**Background**

Workshops, pump houses and outdoor plant often have only a 240 V or 480 V single-phase supply, but need 120 V or 240 V for lights, outlets and machine controls. Electricians want a small wall-mounted dry type isolating transformer that they can hang, connect and leave outdoors. The maker is a transformer works with its own sheet-metal shop.

**Goals**

- Deliver 3 kVA continuously at 60 Hz in air at 40 °C, from 240 V or 480 V, to 120 V, 240 V or three-wire 120/240 V.
- Hold the output within 3% of nominal from no load to full load.
- Withstand 2.5 kV for one minute between input and output, and from each to the case.
- Let an inspector reach the earth connection without uncovering the whole wiring space. Opening must need a tool.

**Constraints**

- Volume: 3,000 a year. It is a mid-priced trade product, so cost matters, but not ahead of a long life outdoors.
- Size: at most 260 mm wide, 370 mm high and 200 mm out from the wall, with everything that projects. Mass: at most 32 kg.
- Enclosure: Type 3R, for rain and falling dirt. Apart from its mounting faces, the back stays at least 6.4 mm off the wall.
- Mounting: 1/4 in or M6 wall bolts, which one person can set before the unit is lifted. A crane hook must be able to lift it, with strength for twice its weight.
- Wiring: 3/4 in conduit (28.2 mm openings) from the front or either side. Each conductor to be joined has at least 150 mm of free length. The earth conductor ends in an M6 lug.
- Tooling: the volume doesn't pay for drawing tools for the enclosure, and coils must suit the works' ordinary layer-winding machines.

---

**What the brief asks of the iron, copper and case**

At 3 kVA the output is 25 A at 120 V and the input 6.25 A at 480 V. Two equal input windings and two equal output windings, joined in series or parallel, give every voltage asked for. Each input winding carries 6.25 A and each output winding 12.5 A. Mechanically, the unit hangs from a wall and sometimes from a hook. At 28 kg it weighs 275 N, and I take 560 N for the lift at twice its weight.

**Design decisions**

1. **Seal the coil in sand-filled epoxy.** A ventilated case cools the coil directly, but every opening must be baffled against rain and still lets dust in. I bury core and coil in resin in the upper part of a closed steel case and keep the lower part for wiring. The heat must then cross the resin. With 150 W over the 0.16 m² of case that touches the resin, the flux is 940 W/m². Through 10 mm of resin at 0.9 W/mK that costs 940 × 0.010 / 0.9 = 10 K; unfilled epoxy at about 0.2 W/mK would cost 47 K. So the recipe is 70% quartz sand by weight, with 0.9 W/mK as its floor.

2. **A deep stack of EI 171 laminations.** The tongue is 57 mm and the stack 114 mm. About 219 sheets of 0.5 mm give 6,240 mm² of net iron. With 106 turns for 240 V, each turn carries 2.26 V, and the peak flux density is 2.26 / (4.44 × 60 × 0.00624) = 1.36 T. A square 57 mm stack would need twice the turns. The four windings would then build to 37.6 mm, where the bobbin leaves 26 mm.

3. **Concentric windings.** The primaries use 1.63 mm round wire (6.25 A / 2.09 mm² = 3.0 A/mm²). The secondaries have 54 turns of 3.35 × 1.25 mm flat wire, at 3.1 A/mm². Each winding lies in three plain layers. The whole build is 21.2 mm, which leaves 4.8 mm for bulge.
   - Cold copper loss is 27 W in 83 m of primary and 34 W in 50 m of secondary, or about 87 W hot.
   - Iron adds 16.3 kg × 4 W/kg = 65 W.

4. **Insulation that also holds the turns.** Aramid paper separates the windings, with 1 mm between primary and secondary. The papers between the windings are 80 mm wide and the windings 68 mm. Margin strips fill the 6 mm at each edge and hold the end turns. The path from primary turns to secondary turns round the barrier is 6 + 1 + 6 = 13 mm. It is shorter where a tail passes out through its gap, so the tails are sleeved from the winding's end. Primary tails leave on one side of the core and secondary tails on the other.

5. **Stand the core upright.** Its 171 mm side is vertical, its 142.5 mm side runs front to back, and the coil spreads 162 mm across the width. Turned a quarter, the coil would lie front to back. With the same 10 mm of resin at each end, the walls, the wall gap and the front screw, the unit would reach 203 mm from the wall, over the limit of 200.

6. **A folded can, welded tight.** A drawn can is ruled out by its tools, and a box folded round on all four sides would close on the brake's ram. The front and sides are therefore one U of 1.52 mm steel, with a hat-shaped back between its legs. The back's flanges hold the panel 12 mm off the wall and carry the keyholes.
   - On the wall, each upper bolt pulls 275 N × 91.5 / 190 / 2 = 66 N.
   - Its lever to the web is 13 mm. Taken over only 25 mm of bend, that gives about 89 MPa in 1.52 mm steel, below the 140 MPa at which soft sheet can yield.

7. **A thicker cap for the lifting eye.** The eye is 4.76 mm plate with a 34 mm hole. The 10 mm of plate over the hole is its weakest place. Taken as a plain beam between the middles of the two sides, it sees 560 × 43.5 / 4 / 79 = 77 MPa, against a yield of 235 MPa. The cap is 2.28 mm, so the weld joins thicknesses of about 2 to 1; on 1.52 mm sheet it would be over 3 to 1. The cap's skirt stands outside the walls and sheds rain.

8. **Two bottom pans.** One full pan would bare every splice at each inspection. Here one screw frees the front pan, and a socket then reaches the earth stud. The rear pan stays until its two side screws are out. The front pan's tongue lies over the rear pan, and its upturned tip holds the cover visibly open if someone puts it underneath. Open corners drain the pans.

9. **Wiring space set by the conduit.** Knockout centres are 33 mm up, 20 mm above the pans' lips, which suits fittings up to 40 mm across. The resin face is at 85 mm, 38 mm above the knockouts.

10. **One earth point.** A strap joins the core to an M6 bolt through the back. The first nut clamps the strap to masked steel and locks the bolt. The installer's lug goes between two washers under a second nut, so removing it doesn't loosen the core's earth.

**How each family is made**

- Case, back, cap and pans: turret punched and folded with one inside radius of 1.5 mm. Cap and pans have 0.5 mm of play a side for coating and bend scatter.
- Lifting eye and strap: laser cut; the strap has one bend.
- Core: stamped sheets, made up to height under a press and welded.
- Bobbin: injection moulded in glass-filled PPS, with draft, and slides for the bore and lead slots.
- Windings and papers: wound on layer machines.
- Spacers: sawn from glass-polyester bar. Shims and labels: die cut.
- Bought: M4 screws and weld nuts, M6 bolt, washers and flange nuts, lead wire.

**Order of assembly**

1. Weld the nuts into the case, the case to the back, the eye to the cap, and the cap to both. Seal the seams, leak test, and powder coat with the earth faces masked.
2. Wind the coil; solder, sleeve and tape the eight leads.
3. Push in the E packet and wedge the bobbin with shims. Weld the strap to the I packet, press the packets together and weld them.
4. Test the ratio, varnish, and glue on the spacers.
5. Lower core and coil into the upturned can. The spacers centre it and hold it 10 mm off the cap; the strap sets it off the back. Fit the earth bolt and first nut.
6. Comb the leads upright, pour and cure the resin, and test the insulation.
7. Fit the washers and second nut, fold in the leads, then fit the rear pan, front pan and labels.

**Check against the brief**

| Target | Verdict |
|---|---|
| 3 kVA continuous at 40 °C | To be tested; mean winding rise estimated at about 90 K, against 115 K for class 180 |
| Voltages offered | Met by series and parallel joining |
| Output within 3% | Met by calculation: 122.3 V open, about 119 V at full load, hot |
| 2.5 kV for one minute | To be tested |
| Earth reached without full opening; tool needed | Met: one screw |
| 260 × 370 × 200 mm | Met: 231 × 330 × 177 mm, over flanges, eye and front screw |
| 32 kg | Met: about 28 kg |
| Type 3R | To be tested in the rain test |
| 6.4 mm off the wall | Met: 8 mm at the earth bolt's head; only the mounting flanges, and the webs and side walls that run up to them, come nearer |
| Wall bolts set first | Met: 14.5 mm keyhole entries, 8 mm slots |
| Lift at twice the weight | Eye met at 77 MPa; its weld and the cap to be proof loaded |
| 3/4 in conduit, three sides | Met for fittings up to 40 mm across; larger hubs foul the pans |
| 150 mm free conductor | Met as drawn: 205 − 51 = 154 mm on the shortest. Not shown with tolerances: 4 mm must cover the cut, the tape's place and the resin's height, or the leads must be cut longer |
| M6 earth lug | Met |
| 3,000 a year, mid price | Processes suit the volume; not costed |
| Long life outdoors | Not shown: the case is powder-coated plain steel, and the cover screws' teeth bite through the coat. It needs a corrosion test before release, and zinc-coated sheet and stainless screws if it rusts there |

I accept one trade-off. A failed coil means a new unit, because the resin can't be opened. Besides the open points in the table, two risks remain. The rating depends on the sand content of every pour, so a check on each batch has still to be set. The case runs hot, so it carries a heat label; its surface temperature must still be worked out and measured at full load, and the buyer must be asked whether people can touch it where it hangs. If they can, it may need a guard or a larger case.

design.py (build123d, millimetres) builds the pieces and their assembly, and ends with product, the parts list, where each made piece names the folder of its shop programs. Its other words: bodies: what moves as one, the first standing still; joins: how the copies of a body hold; order: each copy with the way it comes from, and how far; stands: false if it is held, hung or bolted down; mounted: what a wall, door or bench holds; in_place: wound, tied or threaded where it sits; yearly: how many are made in a year; spec: the ratings, loads, sizes and flows of such a product; harnesses: wires and cables with their ends, holds and runs, cut to length.

FILE: design.py
"""Encapsulated transformer, 3 kVA, 240 x 480 V to 120/240 V, 60 Hz, in a Type 3R wall case."""
from math import radians, tan

from build123d import *


# Case
T, CAP_T, BEND_R = 1.52, 2.28, 1.5  # 16 and 13 gauge steel; inside radius of every bend
WIDTH, DEPTH, HEIGHT = 185, 159, 278  # over the walls; to the top of the cap
PLAY = 0.5  # between a wall and the skirt or lip outside it: two coats and the bends' scatter
SEAT = 0.4  # the walls' edges seat in the bends of cap and pans
FOOT, TOP = T + SEAT, HEIGHT - CAP_T - SEAT
STANDOFF, SPAN = 12, 231  # back to wall; over the wall flanges
SKIRT, LIP, CORNER_GAP = 17, 13, 0.2
CAP_LAP = CAP_T + CORNER_GAP
FLANGE_TOP = HEIGHT - SKIRT  # the cap's rear skirt stands on the back's webs
KEY_SPAN, KEY_ZS = 208, (28, 218)  # keyholes for 1/4 in or M6 wall bolts
KEY_D, KEY_W, KEY_RISE, KEY_MOUTH_R = 14.5, 8, 10, 3
FRONT_X, SIDE_Y = 46.5, 40  # columns of knockouts and dimples
KNOCKOUT_D, KNOCKOUT_Z, KNOCKOUT_H = 28.2, 33, 0.8  # 3/4 in conduit, NEMA 250
DIMPLE_D, DIMPLE_Z, DIMPLE_H = 4, 157, 1.5
EYE_W, EYE_H, EYE_T, EYE_R = 53, 52, 4.76, 13
EYE_D, EYE_Z = 34, 25
PAN_W, PAN_D = WIDTH + 2 * (PLAY + T), DEPTH + 2 * (PLAY + T)
CAP_W, CAP_D = WIDTH + 2 * (PLAY + CAP_T), DEPTH + 2 * (PLAY + CAP_T)
INNER_W, INNER_D = WIDTH - 2 * T, DEPTH - 2 * T
SIDE_END = DEPTH / 2 + STANDOFF - T - BEND_R  # the side walls lie tight on the back's webs, up to the bends of the flanges
WEB_RELIEF = 1.6  # frees the webs from the back's top edge; the cap's skirt covers it
SPLIT = 2.5  # between the pans
REAR_LIP_W = 174  # passes between the back's webs
TONGUE_W, TONGUE_END, RELIEF = 170, 10, 3  # tongue of the front pan
TIP_H, TIP_ANGLE = 8, 30  # its tip leads it over the rear pan, and holds the cover wide open if it is put underneath
JOGGLE_Y, JOGGLE_ANGLE, JOGGLE_H = -10, 12, T + PLAY
RELIEF_Y = JOGGLE_Y - 2

# Fastenings
SCREW_D, SCREW_PITCH, SCREW_L, SCREW_Z = 4, 0.7, 8, 8.6  # M4; teeth under the head lock it and bite through the coat
SCREW_AF, SCREW_HEAD, SCREW_RIM, SCREW_RIM_T, SCREW_SLOT = 7, 4, 8.8, 0.8, 1.2
WELD_NUT_AF, WELD_NUT_H = 7, 3.5  # DIN 928 M4
CLEAR_D, LIP_HOLE_D = 4.5, 5
STUD_D, STUD_PITCH, STUD_L, STUD_AF, STUD_HEAD = 6, 1, 25, 10, 4  # ISO 4017 through the back: the earth stud for an M6 lug
STUD_Z, STUD_HOLE_D = 35, 6.6  # in the middle of the back, clear of knockouts and leads
WASHER_D, WASHER_BORE, WASHER_T = 12, 6.4, 1.6  # ISO 7089
NUT_AF, NUT_H, NUT_RIM, NUT_RIM_T = 10, 6, 14.2, 1.1  # DIN 6923
LUG_SEAT = 2 * T + NUT_H + WASHER_T  # from the back's outer face: back, strap, first nut and washer
STRAP_W, STRAP_FOOT, STRAP_LEG = 20, 25, 70  # its leg sets the core off the back
STRAP_HOLE_D = 9  # takes up the play of the spacers and the scatter in the core's height

# Core: scrapless EI 171, one packet of Es butted and welded to one of Is
TONGUE, SHEET, STACK = 57, 0.5, 114  # each packet is made up to its height under the press, to within one sheet
LIMB, WINDOW = TONGUE / 2, 1.5 * TONGUE
CORE_HOLE_D, CORE_HOLE_PITCH = 10, 3 * TONGUE - LIMB  # in the four corners; the hoist's tongs take the core by the lower two
SEAM_V = 1  # groove for the weld, on the outside of each outer limb
SHIM, SHIM_T = (50, 80), 0.5  # one on each end of the stack, picked to suit it, wedges the bobbin
SPACER, SPACER_L, SPACER_PITCH = 10, 180, 124  # their ends centre the coil between the side walls
CORE_Z = HEIGHT - CAP_T - SPACER - 1.5 * TONGUE
CORE_BOTTOM = CORE_Z - 1.5 * TONGUE
RESIN_Z = 85  # face of the potting
RESIN = {"resin": "epoxy, thermal class 180", "filler": "dry quartz sand, 0.1 to 0.5 mm", "filler_percent_by_weight": 70, "least_w_per_mk": 0.9}

# Coil
BORE_X, BORE_Y = STACK + 2 * SHIM_T, TONGUE + 0.6  # EI bobbin; the stack scatters more than the stamped tongue
BOBBIN_WALL, BOBBIN_L, BOBBIN_R, DRAFT = 2.2, 85, 3, 0.5
TUBE_X, TUBE_Y = BORE_X + 2 * BOBBIN_WALL, BORE_Y + 2 * BOBBIN_WALL
CHEEK_X, CHEEK_Y, CHEEK_T, CHEEK_R, CHEEK_DRAFT = 170, 113, 2.4, 20, 1
ROOT_R, BORE_R = 0.8, 0.5
TAIL_YS, TAIL_GAP = (10, 22), 10  # where the inner and the outer windings' tails come out, above the coil's axis
MOUTH_L, MOUTH_ANGLE = 1.6, 40  # lead-in of the bore
PAPER_L, WINDING_L = 80, 68  # margin strips on the papers fill the difference
BUILD = {"Tube wrap": 0.3, "Inner primary": 5.2, "Primary interlayer": 0.3, "Outer primary": 5.2, "Barrier": 1,
         "Inner secondary": 4.2, "Secondary interlayer": 0.3, "Outer secondary": 4.2, "Outer wrap": 0.5}  # the window leaves a fifth more for bulge
PRIMARY = {"turns": 106, "wire": 1.63, "volts": 240, "amps": 6.25}  # 14 AWG, in three layers
SECONDARY = {"turns": 54, "wire": [3.35, 1.25], "volts": 120, "amps": 12.5}  # flat wire, in three layers
HZ = 60

# Leads
EXITS = {"Inner primary": (1, 0), "Outer primary": (1, 1), "Inner secondary": (-1, 0), "Outer secondary": (-1, 1)}  # side of the core, inner or outer
LEADS = {"H1": ("Inner primary", -1), "H2": ("Inner primary", 1), "H3": ("Outer primary", -1), "H4": ("Outer primary", 1),  # winding, end of the bobbin
         "X1": ("Inner secondary", -1), "X2": ("Inner secondary", 1), "X3": ("Outer secondary", -1), "X4": ("Outer secondary", 1)}
LENGTHS = {"Inner primary": (41, 205), "Outer primary": (54, 211), "Inner secondary": (40, 215), "Outer secondary": (52, 221)}  # tail, lead beyond its tape
WIRES = {"H": ("AWG14 enamelled", "AWG14 silicone 600 V black", PRIMARY["amps"]),  # the winding's own tail, the flexible lead
         "X": ("4 mm2 enamelled", "AWG12 silicone 600 V red", SECONDARY["amps"])}
LEAD_XS, LEAD_Y = (69, 79), BOBBIN_L / 2 + 3  # two leads lie side by side on each corner of the cheeks
LEAD_ROOM, LEAD_R = 7.5, 8  # in the resin
JOINT_Z, JOINT_L, TAPE_Z = CORE_Z - 22, 20, CORE_Z - 44
LEAD_FOLD, LEAD_FOLD_Z, LEAD_GAP = 145, RESIN_Z - 17, 6  # the free ends are folded away above the conduit fittings

# Labels, left blank
FILM, LABEL_R = 0.2, 1.5
RATING, RATING_Z = (72, 79), 155
HAZARD, HAZARD_Z = (65, 25), 102.5
HEAT, HEAT_Z = (118, 12.5), 241

UP = (Align.CENTER, Align.CENTER, Align.MIN)
FRONT = Plane((0, -DEPTH / 2, 0), x_dir=(1, 0, 0), z_dir=(0, 1, 0))  # outer faces: z inward, y down
LEFT = Plane((-WIDTH / 2, 0, 0), x_dir=(0, -1, 0), z_dir=(1, 0, 0))
RIGHT = Plane((WIDTH / 2, 0, 0), x_dir=(0, 1, 0), z_dir=(-1, 0, 0))  # like the left
SCREW_PLACES = [FRONT * Pos(0, -SCREW_Z), LEFT * Pos(-SIDE_Y, -SCREW_Z), RIGHT * Pos(SIDE_Y, -SCREW_Z)]
COIL = Location((0, 0, CORE_Z), (90, 0, 0))


def on_walls(z):
    """Two places on each of the three walls."""
    return [wall * Pos(side * u, -z) for wall, u in ((FRONT, FRONT_X), (LEFT, SIDE_Y), (RIGHT, SIDE_Y)) for side in (-1, 1)]


def bent(points, t):
    """Section of a sheet of thickness t, bent along its middle line."""
    with BuildSketch() as section:
        with BuildLine():
            FilletPolyline(points, radius=BEND_R + t / 2)
        trace(line_width=t)
    return section.sketch


def channel(width, height, t):
    x = (width - t) / 2
    return bent([(-x, height), (-x, t / 2), (x, t / 2), (x, height)], t)


def tray(width, depth, height, t, lap=0):
    """A floor with four edges folded up; front and rear lips run on by lap over the ends of the side lips."""
    with BuildPart() as part:
        for plane, across, along in ((Plane.XZ, width, depth), (Plane.YZ, depth, width)):
            with BuildSketch(plane):
                add(channel(across, height, t))
            extrude(amount=along / 2 - t - BEND_R, both=True)
        with BuildSketch(Plane.XY.offset(t + BEND_R)):
            with GridLocations(width - t, 0, 2, 1):
                Rectangle(t, depth - 2 * (t + CORNER_GAP))
            with GridLocations(0, depth - t, 1, 2):
                Rectangle(width - 2 * (t + CORNER_GAP - lap), t)
        extrude(amount=height - t - BEND_R)
    return part.part


def dimple():
    with BuildPart() as part:
        Cone(DIMPLE_D / 2 + DIMPLE_H, DIMPLE_D / 2, DIMPLE_H, align=UP)
    return part.part


def make_case():
    with BuildPart() as case:
        with BuildSketch(Plane((0, -DEPTH / 2, FOOT))):
            add(channel(WIDTH, DEPTH / 2 + SIDE_END, T))
        extrude(amount=TOP - FOOT)
        with Locations((0, DEPTH / 2, FLANGE_TOP)):  # room for the cap's rear skirt
            Box(WIDTH, STANDOFF, SKIRT, align=(Align.CENTER, Align.MIN, Align.MIN), mode=Mode.SUBTRACT)
        with Locations(on_walls(KNOCKOUT_Z)):
            Cylinder(KNOCKOUT_D / 2, T + KNOCKOUT_H, align=UP)
            Cylinder(KNOCKOUT_D / 2, KNOCKOUT_H, align=UP, mode=Mode.SUBTRACT)
        with Locations(on_walls(DIMPLE_Z)):
            add(Pos(0, 0, T) * dimple())
            add(dimple(), mode=Mode.SUBTRACT)
        with Locations(SCREW_PLACES):
            Cylinder(CLEAR_D / 2, T, align=UP, mode=Mode.SUBTRACT)
    return case.part


def keyhole():
    with BuildSketch() as hole:
        Circle(KEY_D / 2)
        with Locations((0, KEY_RISE / 2)):
            SlotCenterToCenter(KEY_RISE, KEY_W, rotation=90)
        fillet(hole.vertices().filter_by_position(Axis.Y, 1, KEY_D / 2), KEY_MOUTH_R)
    return hole.sketch


def make_back():  # origin on the panel's outer face
    web, panel, flange = (INNER_W - T) / 2, -T / 2, STANDOFF - T / 2
    with BuildPart() as back:
        with BuildSketch(Plane.XY.offset(FOOT)):
            add(bent([(-SPAN / 2, flange), (-web, flange), (-web, panel), (web, panel), (web, flange), (SPAN / 2, flange)], T))
        extrude(amount=FLANGE_TOP - FOOT)
        with BuildSketch(Plane.XZ):  # the panel rises into the cap, from side wall to side wall
            with Locations((0, FLANGE_TOP)):
                Rectangle(INNER_W - 2 * (T + BEND_R), WEB_RELIEF, align=(Align.CENTER, Align.MIN))
            with Locations((0, TOP)):
                Rectangle(INNER_W, TOP - FLANGE_TOP - WEB_RELIEF, align=(Align.CENTER, Align.MAX))
        extrude(amount=T)
        with BuildSketch(Plane.XZ.offset(-flange)):  # the right pair mirrors the left
            with Locations([(side * KEY_SPAN / 2, z) for side in (-1, 1) for z in KEY_ZS]):
                add(keyhole())
        extrude(amount=T, both=True, mode=Mode.SUBTRACT)
        with BuildSketch(Plane.XZ):  # for the earth stud
            with Locations((0, STUD_Z)):
                Circle(STUD_HOLE_D / 2)
        extrude(amount=T, mode=Mode.SUBTRACT)
    return back.part


def make_cap():  # the corners and their reliefs are welded shut against rain and resin; drawn open
    return tray(CAP_W, CAP_D, SKIRT, CAP_T, CAP_LAP)


def make_lifting_eye():  # its weld bead is left to the welder
    with BuildPart() as eye:
        with BuildSketch() as plate:
            Rectangle(EYE_W, EYE_H, align=(Align.CENTER, Align.MIN))
            fillet(plate.vertices().group_by(Axis.Y)[-1], EYE_R)
            with Locations((0, EYE_Z)):
                Circle(EYE_D / 2, mode=Mode.SUBTRACT)
        extrude(amount=EYE_T / 2, both=True)
    return eye.part


def make_rear_pan():
    with BuildPart() as pan:
        add(tray(PAN_W, PAN_D, LIP, T))
        split(bisect_by=Plane.XZ.offset(-SPLIT / 2), keep=Keep.BOTTOM)
        notch = (PAN_W - REAR_LIP_W) / 2 - T
        with Locations([(side * (REAR_LIP_W + notch) / 2, PAN_D / 2 - T - BEND_R, 0) for side in (-1, 1)]):
            Box(notch, T + BEND_R, LIP, align=(Align.CENTER, Align.MIN, Align.MIN), mode=Mode.SUBTRACT)
        with Locations(SCREW_PLACES[1:]):
            Cylinder(LIP_HOLE_D / 2, 4 * T, mode=Mode.SUBTRACT)
    return pan.part


def make_front_pan():
    run, tip, step = JOGGLE_H / tan(radians(JOGGLE_ANGLE)), TIP_H / tan(radians(TIP_ANGLE)), T / 2 + JOGGLE_H
    with BuildPart() as pan:
        add(tray(PAN_W, PAN_D, LIP, T))
        split(bisect_by=Plane.XZ.offset(SPLIT / 2), keep=Keep.TOP)
        with Locations((0, RELIEF_Y, 0)):
            Box(TONGUE_W + 2 * RELIEF, -RELIEF_Y, T, align=(Align.CENTER, Align.MIN, Align.MIN), mode=Mode.SUBTRACT)
        with BuildSketch(Plane.YZ):  # the tongue steps up on to the rear pan
            add(bent([(RELIEF_Y, T / 2), (JOGGLE_Y, T / 2), (JOGGLE_Y + run, step), (TONGUE_END, step), (TONGUE_END + tip, step + TIP_H)], T))
        extrude(amount=TONGUE_W / 2, both=True)
        with Locations(SCREW_PLACES[0]):
            Cylinder(LIP_HOLE_D / 2, 4 * T, mode=Mode.SUBTRACT)
    return pan.part


def make_e_packet():  # laminations drawn as one solid, origin in the middle of the windows
    with BuildPart() as packet:
        with BuildSketch() as lamination:
            with Locations((0, -LIMB / 2)):
                Rectangle(3 * TONGUE, WINDOW + LIMB)
            chamfer(lamination.vertices().group_by(Axis.Y)[-1], SEAM_V)
            with GridLocations(TONGUE + LIMB, 0, 2, 1):
                Rectangle(LIMB, WINDOW, mode=Mode.SUBTRACT)
            with Locations((0, -(WINDOW + LIMB) / 2)), GridLocations(CORE_HOLE_PITCH, 0, 2, 1):
                Circle(CORE_HOLE_D / 2, mode=Mode.SUBTRACT)
        extrude(amount=STACK / 2, both=True)
    return packet.part


def make_i_packet():
    with BuildPart() as packet:
        Box(3 * TONGUE, LIMB, STACK)
        chamfer(packet.edges().filter_by(Axis.Z).group_by(Axis.Y)[0], SEAM_V)
        with GridLocations(CORE_HOLE_PITCH, 0, 2, 1):
            Hole(CORE_HOLE_D / 2)
    return packet.part


def drafted(x, y, r):
    """A rounded rectangle whose short sides have draft from the parting line."""
    inset = y / 2 * tan(radians(DRAFT))
    with BuildSketch() as outline:
        Polygon((x / 2, 0), (x / 2 - inset, y / 2), (inset - x / 2, y / 2), (-x / 2, 0), (inset - x / 2, -y / 2), (x / 2 - inset, -y / 2), align=None)
        fillet([v for v in outline.vertices() if abs(v.Y) > 1], r)
    return outline.sketch


def bobbin_bore():
    with BuildPart() as bore:
        with BuildSketch():
            RectangleRounded(BORE_X, BORE_Y, BORE_R)
        extrude(amount=BOBBIN_L / 2, both=True, taper=-DRAFT)
        with BuildSketch(Plane.XY.offset(BOBBIN_L / 2 - MOUTH_L)):
            RectangleRounded(BORE_X, BORE_Y, BORE_R)
        mirror(extrude(amount=MOUTH_L, taper=-MOUTH_ANGLE), about=Plane.XY)
    return bore.part


def lead_slots():
    reach = (CHEEK_X - TUBE_X) / 2 - ROOT_R
    with BuildPart() as slots:
        with GridLocations(CHEEK_X - reach, 0, 2, 1), Locations([(0, sum(TAIL_YS) / 2, end * (BOBBIN_L - CHEEK_T) / 2) for end in (-1, 1)]):
            Box(reach, TAIL_YS[1] - TAIL_YS[0] + TAIL_GAP, CHEEK_T)
    return slots.part


def make_bobbin():
    with BuildPart() as bobbin:
        with BuildSketch():
            add(drafted(CHEEK_X, CHEEK_Y, CHEEK_R))
        extrude(amount=BOBBIN_L / 2, both=True)
        with BuildSketch(Plane.XZ):  # winding space
            Rectangle(CHEEK_X + 2, BOBBIN_L - 2 * CHEEK_T)
        extrude(amount=CHEEK_Y / 2, both=True, taper=-CHEEK_DRAFT, mode=Mode.SUBTRACT)
        with BuildSketch():
            add(drafted(TUBE_X, TUBE_Y, BOBBIN_R))
        extrude(amount=BOBBIN_L / 2, both=True)
        split(bisect_by=Plane.ZX)  # one half, up to the parting line
        roots = bobbin.edges().filter_by_position(Axis.X, -TUBE_X / 2 - 1, TUBE_X / 2 + 1).filter_by_position(Axis.Y, 1, TUBE_Y / 2 + 1)
        fillet([e for e in roots if 1 < abs(e.center().Z) < BOBBIN_L / 2 - 1], ROOT_R)
        mirror(about=Plane.ZX)
        add(bobbin_bore(), mode=Mode.SUBTRACT)
        add(lead_slots(), mode=Mode.SUBTRACT)
    return bobbin.part


def build_under(name):
    """Thickness of all that is wound before this layer."""
    return sum(list(BUILD.values())[:list(BUILD).index(name)])


def coil_section(build):
    with BuildSketch() as section:
        RectangleRounded(TUBE_X + 2 * build, TUBE_Y + 2 * build, BOBBIN_R + build)
    return section.sketch


def layer(name, length):
    with BuildPart() as ring:
        with BuildSketch():
            add(coil_section(build_under(name) + BUILD[name]))
            add(coil_section(build_under(name)), mode=Mode.SUBTRACT)
        extrude(amount=length / 2, both=True)
    return ring.part


def cuffed(name, winding, length=PAPER_L):
    """A paper with a margin strip built up on each edge, which holds the end turns of the winding laid on it; a gap lets each tail out."""
    side, outer = EXITS[winding]
    with BuildPart() as paper:
        add(layer(winding, length))
        Box(CHEEK_X, CHEEK_Y, WINDING_L, mode=Mode.SUBTRACT)
        with Locations((side * CHEEK_X / 4, TAIL_YS[outer])):
            Box(CHEEK_X / 2, TAIL_GAP, length, mode=Mode.SUBTRACT)
        add(layer(name, length))
    return paper.part


def make_tube_wrap():
    return cuffed("Tube wrap", "Inner primary", PAPER_L - 2 * ROOT_R)


def make_inner_primary():
    return layer("Inner primary", WINDING_L)


def make_primary_interlayer():
    return cuffed("Primary interlayer", "Outer primary")


def make_outer_primary():
    return layer("Outer primary", WINDING_L)


def make_barrier():
    return cuffed("Barrier", "Inner secondary")


def make_inner_secondary():
    return layer("Inner secondary", WINDING_L)


def make_secondary_interlayer():
    return cuffed("Secondary interlayer", "Outer secondary")


def make_outer_secondary():
    return layer("Outer secondary", WINDING_L)


def make_outer_wrap():
    return layer("Outer wrap", PAPER_L)


def make_spacer():  # keeps the core off the cap while it is potted
    with BuildPart() as spacer:
        Box(SPACER_L, SPACER, SPACER)
    return spacer.part


def make_bonding_strap():  # origin at the heel
    with BuildPart() as strap:
        with BuildSketch(Plane.YZ):
            add(bent([(-STRAP_FOOT, -T / 2), (-T / 2, -T / 2), (-T / 2, -STRAP_LEG)], T))
        extrude(amount=STRAP_W / 2, both=True)
        with BuildSketch(Plane.XZ):
            with Locations((0, STUD_Z - CORE_BOTTOM)):
                Circle(STRAP_HOLE_D / 2)
        extrude(amount=T, mode=Mode.SUBTRACT)
    return strap.part


SPACER_PLACES = [Pos(0, side * SPACER_PITCH / 2, HEIGHT - CAP_T - SPACER / 2) for side in (-1, 1)]
STRAP_PLACE = Pos(0, INNER_D / 2, CORE_BOTTOM)


def lead_way(name):
    """From the winding's end out through a slot of the bobbin, down the cheek and through the resin, and across the wiring space."""
    winding, end = LEADS[name]
    side, outer = EXITS[winding]
    x, z = side * (TUBE_X / 2 + build_under(winding) + BUILD[winding] / 2), CORE_Z + TAIL_YS[outer]
    column, y, fold_z = side * LEAD_XS[outer], end * LEAD_Y, LEAD_FOLD_Z + (side - outer) * LEAD_GAP
    return [(x, end * WINDING_L / 2, z), (x, y, z), (column, y, JOINT_Z + JOINT_L / 2), (column, y, fold_z), (column - side * LEAD_FOLD, y / 2, fold_z)]


def lead_room(name):
    way = lead_way(name)
    with BuildPart() as room:
        with BuildLine():
            FilletPolyline(way[:4], radius=LEAD_R)
        with BuildSketch(Plane(way[0], z_dir=(0, 1, 0))):
            Circle(LEAD_ROOM / 2)
        sweep()
    return room.part


def make_potting():  # poured with the case upside down, while a comb across its rim holds the leads upright
    with BuildPart() as resin:
        with BuildSketch(Plane.XY.offset(RESIN_Z)):
            RectangleRounded(INNER_W, INNER_D, BEND_R)
        extrude(amount=HEIGHT - CAP_T - RESIN_Z)
        with BuildSketch(Plane.YZ):  # round the core, and through its windows over the coil
            with Locations((0, CORE_Z)):
                Rectangle(WINDOW + 2 * LIMB, 3 * TONGUE)
                Rectangle(PAPER_L, 2 * TONGUE, mode=Mode.SUBTRACT)
                with GridLocations(WINDOW + LIMB, CORE_HOLE_PITCH, 2, 2):
                    Circle(CORE_HOLE_D / 2, mode=Mode.SUBTRACT)
        extrude(amount=STACK / 2, both=True, mode=Mode.SUBTRACT)
        with BuildSketch(Plane(COIL)):  # resin also fills the lead slots and closes round the leads; these rooms are left open
            add(coil_section(sum(BUILD.values())))
        extrude(amount=PAPER_L / 2, both=True, mode=Mode.SUBTRACT)
        with BuildSketch(Plane(COIL).offset(PAPER_L / 2), Plane(COIL).offset(-WINDOW / 2)):
            RectangleRounded(CHEEK_X + PLAY, CHEEK_Y, CHEEK_R)
        extrude(amount=(WINDOW - PAPER_L) / 2, mode=Mode.SUBTRACT)
        add([lead_room(name) for name in LEADS], mode=Mode.SUBTRACT)
        with Locations(SPACER_PLACES):
            add(make_spacer(), mode=Mode.SUBTRACT)
        add(STRAP_PLACE * make_bonding_strap(), mode=Mode.SUBTRACT)
        with Locations(on_walls(DIMPLE_Z)):
            add(Pos(0, 0, T) * dimple(), mode=Mode.SUBTRACT)
    return resin.part


def die_cut(size, t=FILM):
    with BuildPart() as film:
        with BuildSketch():
            RectangleRounded(*size, LABEL_R)
        extrude(amount=t)
    return film.part


def make_shim():
    return die_cut(SHIM, SHIM_T)


def make_rating_label():
    return die_cut(RATING)


def make_hazard_label():
    return die_cut(HAZARD)


def make_heat_label():
    return die_cut(HEAT)


def make_screw():
    with BuildPart() as screw:
        with BuildSketch():
            RegularPolygon(SCREW_AF / 2, 6, major_radius=False)
        extrude(amount=SCREW_HEAD)
        Cylinder(SCREW_RIM / 2, SCREW_RIM_T, align=UP)
        with Locations((0, 0, SCREW_HEAD)):
            Box(SCREW_RIM, SCREW_SLOT, 2 * SCREW_SLOT, mode=Mode.SUBTRACT)
        with Locations((0, 0, -SCREW_L)):
            Cylinder(SCREW_D / 2, SCREW_L, align=UP)
        chamfer(screw.edges().sort_by(Axis.Z)[0], 0.6 * SCREW_PITCH)
    return screw.part


def make_weld_nut():
    with BuildPart() as nut:
        Box(WELD_NUT_AF, WELD_NUT_AF, WELD_NUT_H, align=UP)
        Hole(SCREW_D / 2)
    return nut.part


def make_earth_stud():
    with BuildPart() as stud:
        with BuildSketch():
            RegularPolygon(STUD_AF / 2, 6, major_radius=False)
        extrude(amount=STUD_HEAD)
        with Locations((0, 0, -STUD_L)):
            Cylinder(STUD_D / 2, STUD_L, align=UP)
        chamfer(stud.edges().sort_by(Axis.Z)[0], 0.6 * STUD_PITCH)
    return stud.part


def make_earth_washer():
    with BuildPart() as washer:
        Cylinder(WASHER_D / 2, WASHER_T, align=UP)
        Hole(WASHER_BORE / 2)
    return washer.part


def make_earth_nut():
    with BuildPart() as nut:
        with BuildSketch():
            RegularPolygon(NUT_AF / 2, 6, major_radius=False)
        extrude(amount=NUT_H)
        Cylinder(NUT_RIM / 2, NUT_RIM_T, align=UP)
        Hole(STUD_D / 2)
    return nut.part


if __name__ == "__main__":
    shim, spacer, screw, weld_nut = make_shim(), make_spacer(), make_screw(), make_weld_nut()
    earth_nut, earth_washer = make_earth_nut(), make_earth_washer()
    core = Plane((0, 0, CORE_Z), x_dir=(0, 0, 1), z_dir=(-1, 0, 0)).location
    stud = Location((0, DEPTH / 2, STUD_Z), (90, 0, 0))
    outward = Rot(180, 0, 0)
    assembly = Compound(children=[
        Location() * make_case(),  # Case-1
        Pos(0, DEPTH / 2, 0) * make_back(),  # Back-1
        Pos(0, 0, HEIGHT) * outward * make_cap(),  # Cap-1
        Plane.YZ.location * Pos(0, HEIGHT) * make_lifting_eye(),  # Lifting eye-1
        Location() * make_rear_pan(),  # Rear pan-1
        Location() * make_front_pan(),  # Front pan-1
        *[place * Pos(0, 0, -PLAY - T) * outward * screw for place in SCREW_PLACES],  # Cover screw
        *[place * Pos(0, 0, T) * weld_nut for place in SCREW_PLACES],  # Weld nut
        core * make_e_packet(),  # E packet-1
        core * Pos(0, (WINDOW + LIMB) / 2) * make_i_packet(),  # I packet-1
        *[core * Pos(0, 0, z) * shim for z in (STACK / 2, -BORE_X / 2)],  # Shim
        COIL * make_bobbin(),  # Bobbin-1
        COIL * make_tube_wrap(),  # Tube wrap-1
        COIL * make_inner_primary(),  # Inner primary-1
        COIL * make_primary_interlayer(),  # Primary interlayer-1
        COIL * make_outer_primary(),  # Outer primary-1
        COIL * make_barrier(),  # Barrier-1
        COIL * make_inner_secondary(),  # Inner secondary-1
        COIL * make_secondary_interlayer(),  # Secondary interlayer-1
        COIL * make_outer_secondary(),  # Outer secondary-1
        COIL * make_outer_wrap(),  # Outer wrap-1
        *[place * spacer for place in SPACER_PLACES],  # Spacer
        Location() * make_potting(),  # Potting-1
        STRAP_PLACE * make_bonding_strap(),  # Bonding strap-1
        stud * outward * make_earth_stud(),  # Earth stud-1
        stud * Pos(0, 0, 2 * T) * earth_nut,  # Earth nut-1
        *[stud * Pos(0, 0, z) * earth_washer for z in (LUG_SEAT - WASHER_T, LUG_SEAT)],  # Earth washer
        stud * Pos(0, 0, LUG_SEAT + WASHER_T) * earth_nut,  # Earth nut-2
        FRONT * Pos(0, -RATING_Z) * outward * make_rating_label(),  # Rating label-1
        FRONT * Pos((HAZARD[0] - RATING[0]) / 2, -HAZARD_Z) * outward * make_hazard_label(),  # Hazard label-1
        LEFT * Pos(0, -HEAT_Z) * outward * make_heat_label(),  # Heat label-1
    ])


def made(name, material, finish):
    return {name: {"folder": name.lower().replace(" ", "_"), "material": material, "finish": finish}}


def lead(name):
    """The winding's sleeved tail is joined to a marked flexible lead with high-temperature solder, outside the coil.
    The joint is sleeved and the lead taped to the cheek; its free end is stripped for the installer."""
    (winding, end), (tail, wire, amps), (start, corner, top, fold, tip) = LEADS[name], WIRES[name[0]], lead_way(name)
    (tail_l, lead_l), down = LENGTHS[winding], [0, 0, -1]
    return {"name": f"Lead {name}", "after": f"{winding}-1",
            "ends": {"coil": {"on": f"{winding}-1", "by": "lead", "at": start, "out": [0, end, 0]},
                     "joint": {"by": "splice", "at": [*top[:2], JOINT_Z], "along": down},
                     name: {"by": "strip", "at": tip, "along": list((Vector(fold) - tip).normalized())}},
            "holds": {"tape": {"by": "tape", "on": "Bobbin-1", "at": [*top[:2], TAPE_Z], "along": down}},
            "runs": [{"via": ["coil", tail_l, corner, top, "joint"], "cover": "sleeve", "dressed": True},
                     {"via": ["joint", JOINT_Z - TAPE_Z, "tape", lead_l, fold, name], "dressed": True}],
            "wires": [[name, "coil.1", "joint.1", tail, amps], [name, "joint.1", f"{name}.1", wire, amps]]}


GREY = "#74797a paint"
SCREW = {"bought": "slotted hex washer head screw M4 x 8, serrated, zinc plated", "material": "steel", "finish": "zinc steel", "grams": 1.8,
         "threads": [{"male": True, "d": SCREW_D, "pitch": SCREW_PITCH, "from": [0, 0, 0], "to": [0, 0, -SCREW_L]}]}
LAYERS = [f"{name}-1" for name in BUILD]
SHIMS = ["Shim-1", "Shim-2"]
WALL_NUTS = ["Weld nut-1", "Weld nut-2", "Weld nut-3"]

product = {
    "name": "3 kVA encapsulated dry-type transformer",
    "yearly": 3000,
    "pieces": {
        **made("Case", "steel DC01", GREY),
        **made("Back", "steel DC01", GREY),
        **made("Cap", "steel DC01", GREY),
        **made("Lifting eye", "mild steel S235", GREY),
        **made("Rear pan", "steel DC01", GREY),
        **made("Front pan", "steel DC01", GREY),
        **made("E packet", "electrical steel M400-50A", "steel"),
        **made("I packet", "electrical steel M400-50A", "steel"),
        **made("Shim", "aramid paper", "#e8dfc0 plastic"),
        **made("Bobbin", "PPS-GF40", "#5a4630 plastic"),
        **made("Inner primary", "copper winding", "copper"),
        **made("Outer primary", "copper winding", "copper"),
        **made("Inner secondary", "copper winding", "copper"),
        **made("Outer secondary", "copper winding", "copper"),
        **made("Tube wrap", "insulation winding", "#e8dfc0 plastic"),  # aramid paper, as are the next four
        **made("Primary interlayer", "insulation winding", "#e8dfc0 plastic"),
        **made("Barrier", "insulation winding", "#e8dfc0 plastic"),
        **made("Secondary interlayer", "insulation winding", "#e8dfc0 plastic"),
        **made("Outer wrap", "insulation winding", "#e8dfc0 plastic"),
        **made("Spacer", "pultruded GRP", "#a8362a plastic"),
        **made("Potting", "cast epoxy", "#9a8560 plastic"),  # sand-filled, to the recipe RESIN
        **made("Bonding strap", "galvanised steel DX51D", "zinc steel"),
        **made("Rating label", "polyester film", "#dcdcd6 plastic"),
        **made("Hazard label", "polyester film", "#f0ead2 plastic"),
        **made("Heat label", "polyester film", "#a8282c plastic"),
        "Cover screw": SCREW,  # it draws the springy wall the last few tenths on to the lip
        "Weld nut": {"bought": "square weld nut M4, DIN 928, plain steel", "material": "mild steel S235", "finish": "steel", "grams": 1,
                     "threads": [{"male": False, "d": SCREW_D, "pitch": SCREW_PITCH, "from": [0, 0, 0], "to": [0, 0, WELD_NUT_H]}]},
        "Earth stud": {"bought": "ISO4017 M6x25"},  # the first nut locks it and clamps the strap to a masked face; the lug goes between the washers
        "Earth washer": {"bought": "ISO7089 M6"},
        "Earth nut": {"bought": "serrated flange nut M6, class 8, zinc plated, DIN 6923", "material": "steel, class 8", "finish": "zinc steel", "grams": 3.8,
                      "threads": [{"male": False, "d": STUD_D, "pitch": STUD_PITCH, "from": [0, 0, 0], "to": [0, 0, NUT_H]}]},
    },
    "bodies": {"transformer": ["Case-1"]},
    "joins": [
        ["Back-1", "Case-1", "weld"],  # the walls are clamped on to the webs; a sealed seam runs up each lap and, once the cap is on, over its top end
        ["Cap-1", "Case-1", "weld"], ["Cap-1", "Back-1", "weld"],  # one sealed seam all round the skirt and up its corners; the can is leak tested
        ["Lifting eye-1", "Cap-1", "weld"],  # a fillet weld along each side
        *[[nut, "Case-1", "weld"] for nut in WALL_NUTS],  # projection welds
        ["I packet-1", "E packet-1", "weld"],  # a TIG seam in each of the two outer grooves, while a press holds the butt joints shut
        ["Bonding strap-1", "I packet-1", "weld"],  # two short TIG fillets, with the zinc ground off there
        *[[a, b, "glue"] for a, b in zip(LAYERS, ["Bobbin-1"] + LAYERS)],
        *[[shim, other, "glue"] for shim in SHIMS for other in ("E packet-1", "Bobbin-1")],
        ["Spacer-1", "E packet-1", "glue"], ["Spacer-2", "I packet-1", "glue"],  # epoxy
        *[["Potting-1", other, "glue"] for other in ("Case-1", "Back-1", "Cap-1", "Outer wrap-1", "E packet-1", "I packet-1")],  # the resin's own bond
        *[[f"{kind} label-1", "Case-1", "glue"] for kind in ("Rating", "Hazard", "Heat")],
    ],
    "harnesses": [lead(name) for name in LEADS],
    "stands": False, "mounted": ["Back-1"],  # in use it hangs on four wall bolts, which are the installer's
    "spec": {"volts": 480, "amps": PRIMARY["amps"], "hz": HZ, "watts_lost": 160, "cooling": "AN", "grams": 28000,
             "watts": 3000,  # volt-amperes passed on; fuses or breakers are the installer's, outside the case
             "ka": 1.2,  # a short circuit at 120 V, cold
             "ip": 23,  # the case is Type 3R; this is the nearest code
             "size": [SPAN, None, HEIGHT + EYE_H],
             "mates": [["Bobbin-1", "EI bobbin 171"], ["E packet-1", "EI core 171"], ["Earth stud-1", "stud M6", [0, DEPTH / 2 - LUG_SEAT, STUD_Z], [0, -1, 0]]],
             "loads": [{"on": "Lifting eye-1", "newtons": 560, "way": [0, 0, 1]}]},  # twice its weight
    "order": [
        {"put": ["Back-1"]},
        {"group": "case", "steps": [{"put": ["Case-1"]},
                                    *[{"put": [nut], "from": list(wall.z_dir), "travel": 15} for nut, wall in zip(WALL_NUTS, (FRONT, LEFT, RIGHT))]]},
        {"put": ["@case"], "from": [0, -1, 0], "travel": 200},
        {"group": "cap", "steps": [{"put": ["Cap-1"]}, {"put": ["Lifting eye-1"], "from": [0, 0, 1], "travel": 20}]},
        {"put": ["@cap"], "from": [0, 0, 1], "travel": 30},
        {"group": "core and coil", "steps": [
            {"put": ["Bobbin-1"]},
            *[{"put": [name], "in_place": "wound"} for name in LAYERS],
            {"put": ["E packet-1"], "from": [0, -1, 0], "travel": 130},
            {"put": SHIMS, "from": [0, 1, 0], "travel": 90},
            {"group": "yoke", "steps": [{"put": ["I packet-1"]}, {"put": ["Bonding strap-1"], "from": [0, 0, -1], "travel": 20}]},
            {"put": ["@yoke"], "from": [0, 1, 0], "travel": 40},
            {"put": ["Spacer-1", "Spacer-2"], "from": [0, 0, 1], "travel": 20}]},
        {"put": ["@core and coil"], "from": [0, 0, -1], "travel": 300},  # on the hoist; the welded can is coated first, and stands upside down
        {"put": ["Earth stud-1"], "from": [0, 1, 0], "travel": 30},
        {"put": ["Earth nut-1"], "from": [0, -1, 0], "travel": 30},
        {"put": ["Potting-1"], "in_place": "poured"},
        *[{"put": [name], "from": [0, -1, 0], "travel": 25} for name in ("Earth washer-1", "Earth washer-2", "Earth nut-2")],
        {"put": ["Rear pan-1"], "from": [0, 0, -1], "travel": 20},
        {"put": ["Cover screw-2"], "from": [-1, 0, 0], "travel": 15},
        {"put": ["Cover screw-3"], "from": [1, 0, 0], "travel": 15},
        {"put": ["Front pan-1"], "path": [[0, -25, 0], [0, 0, -20]]},
        {"put": ["Cover screw-1"], "from": [0, -1, 0], "travel": 15},
        {"put": ["Rating label-1", "Hazard label-1"], "from": [0, -1, 0], "travel": 10},
        {"put": ["Heat label-1"], "from": [-1, 0, 0], "travel": 10},
    ],
}
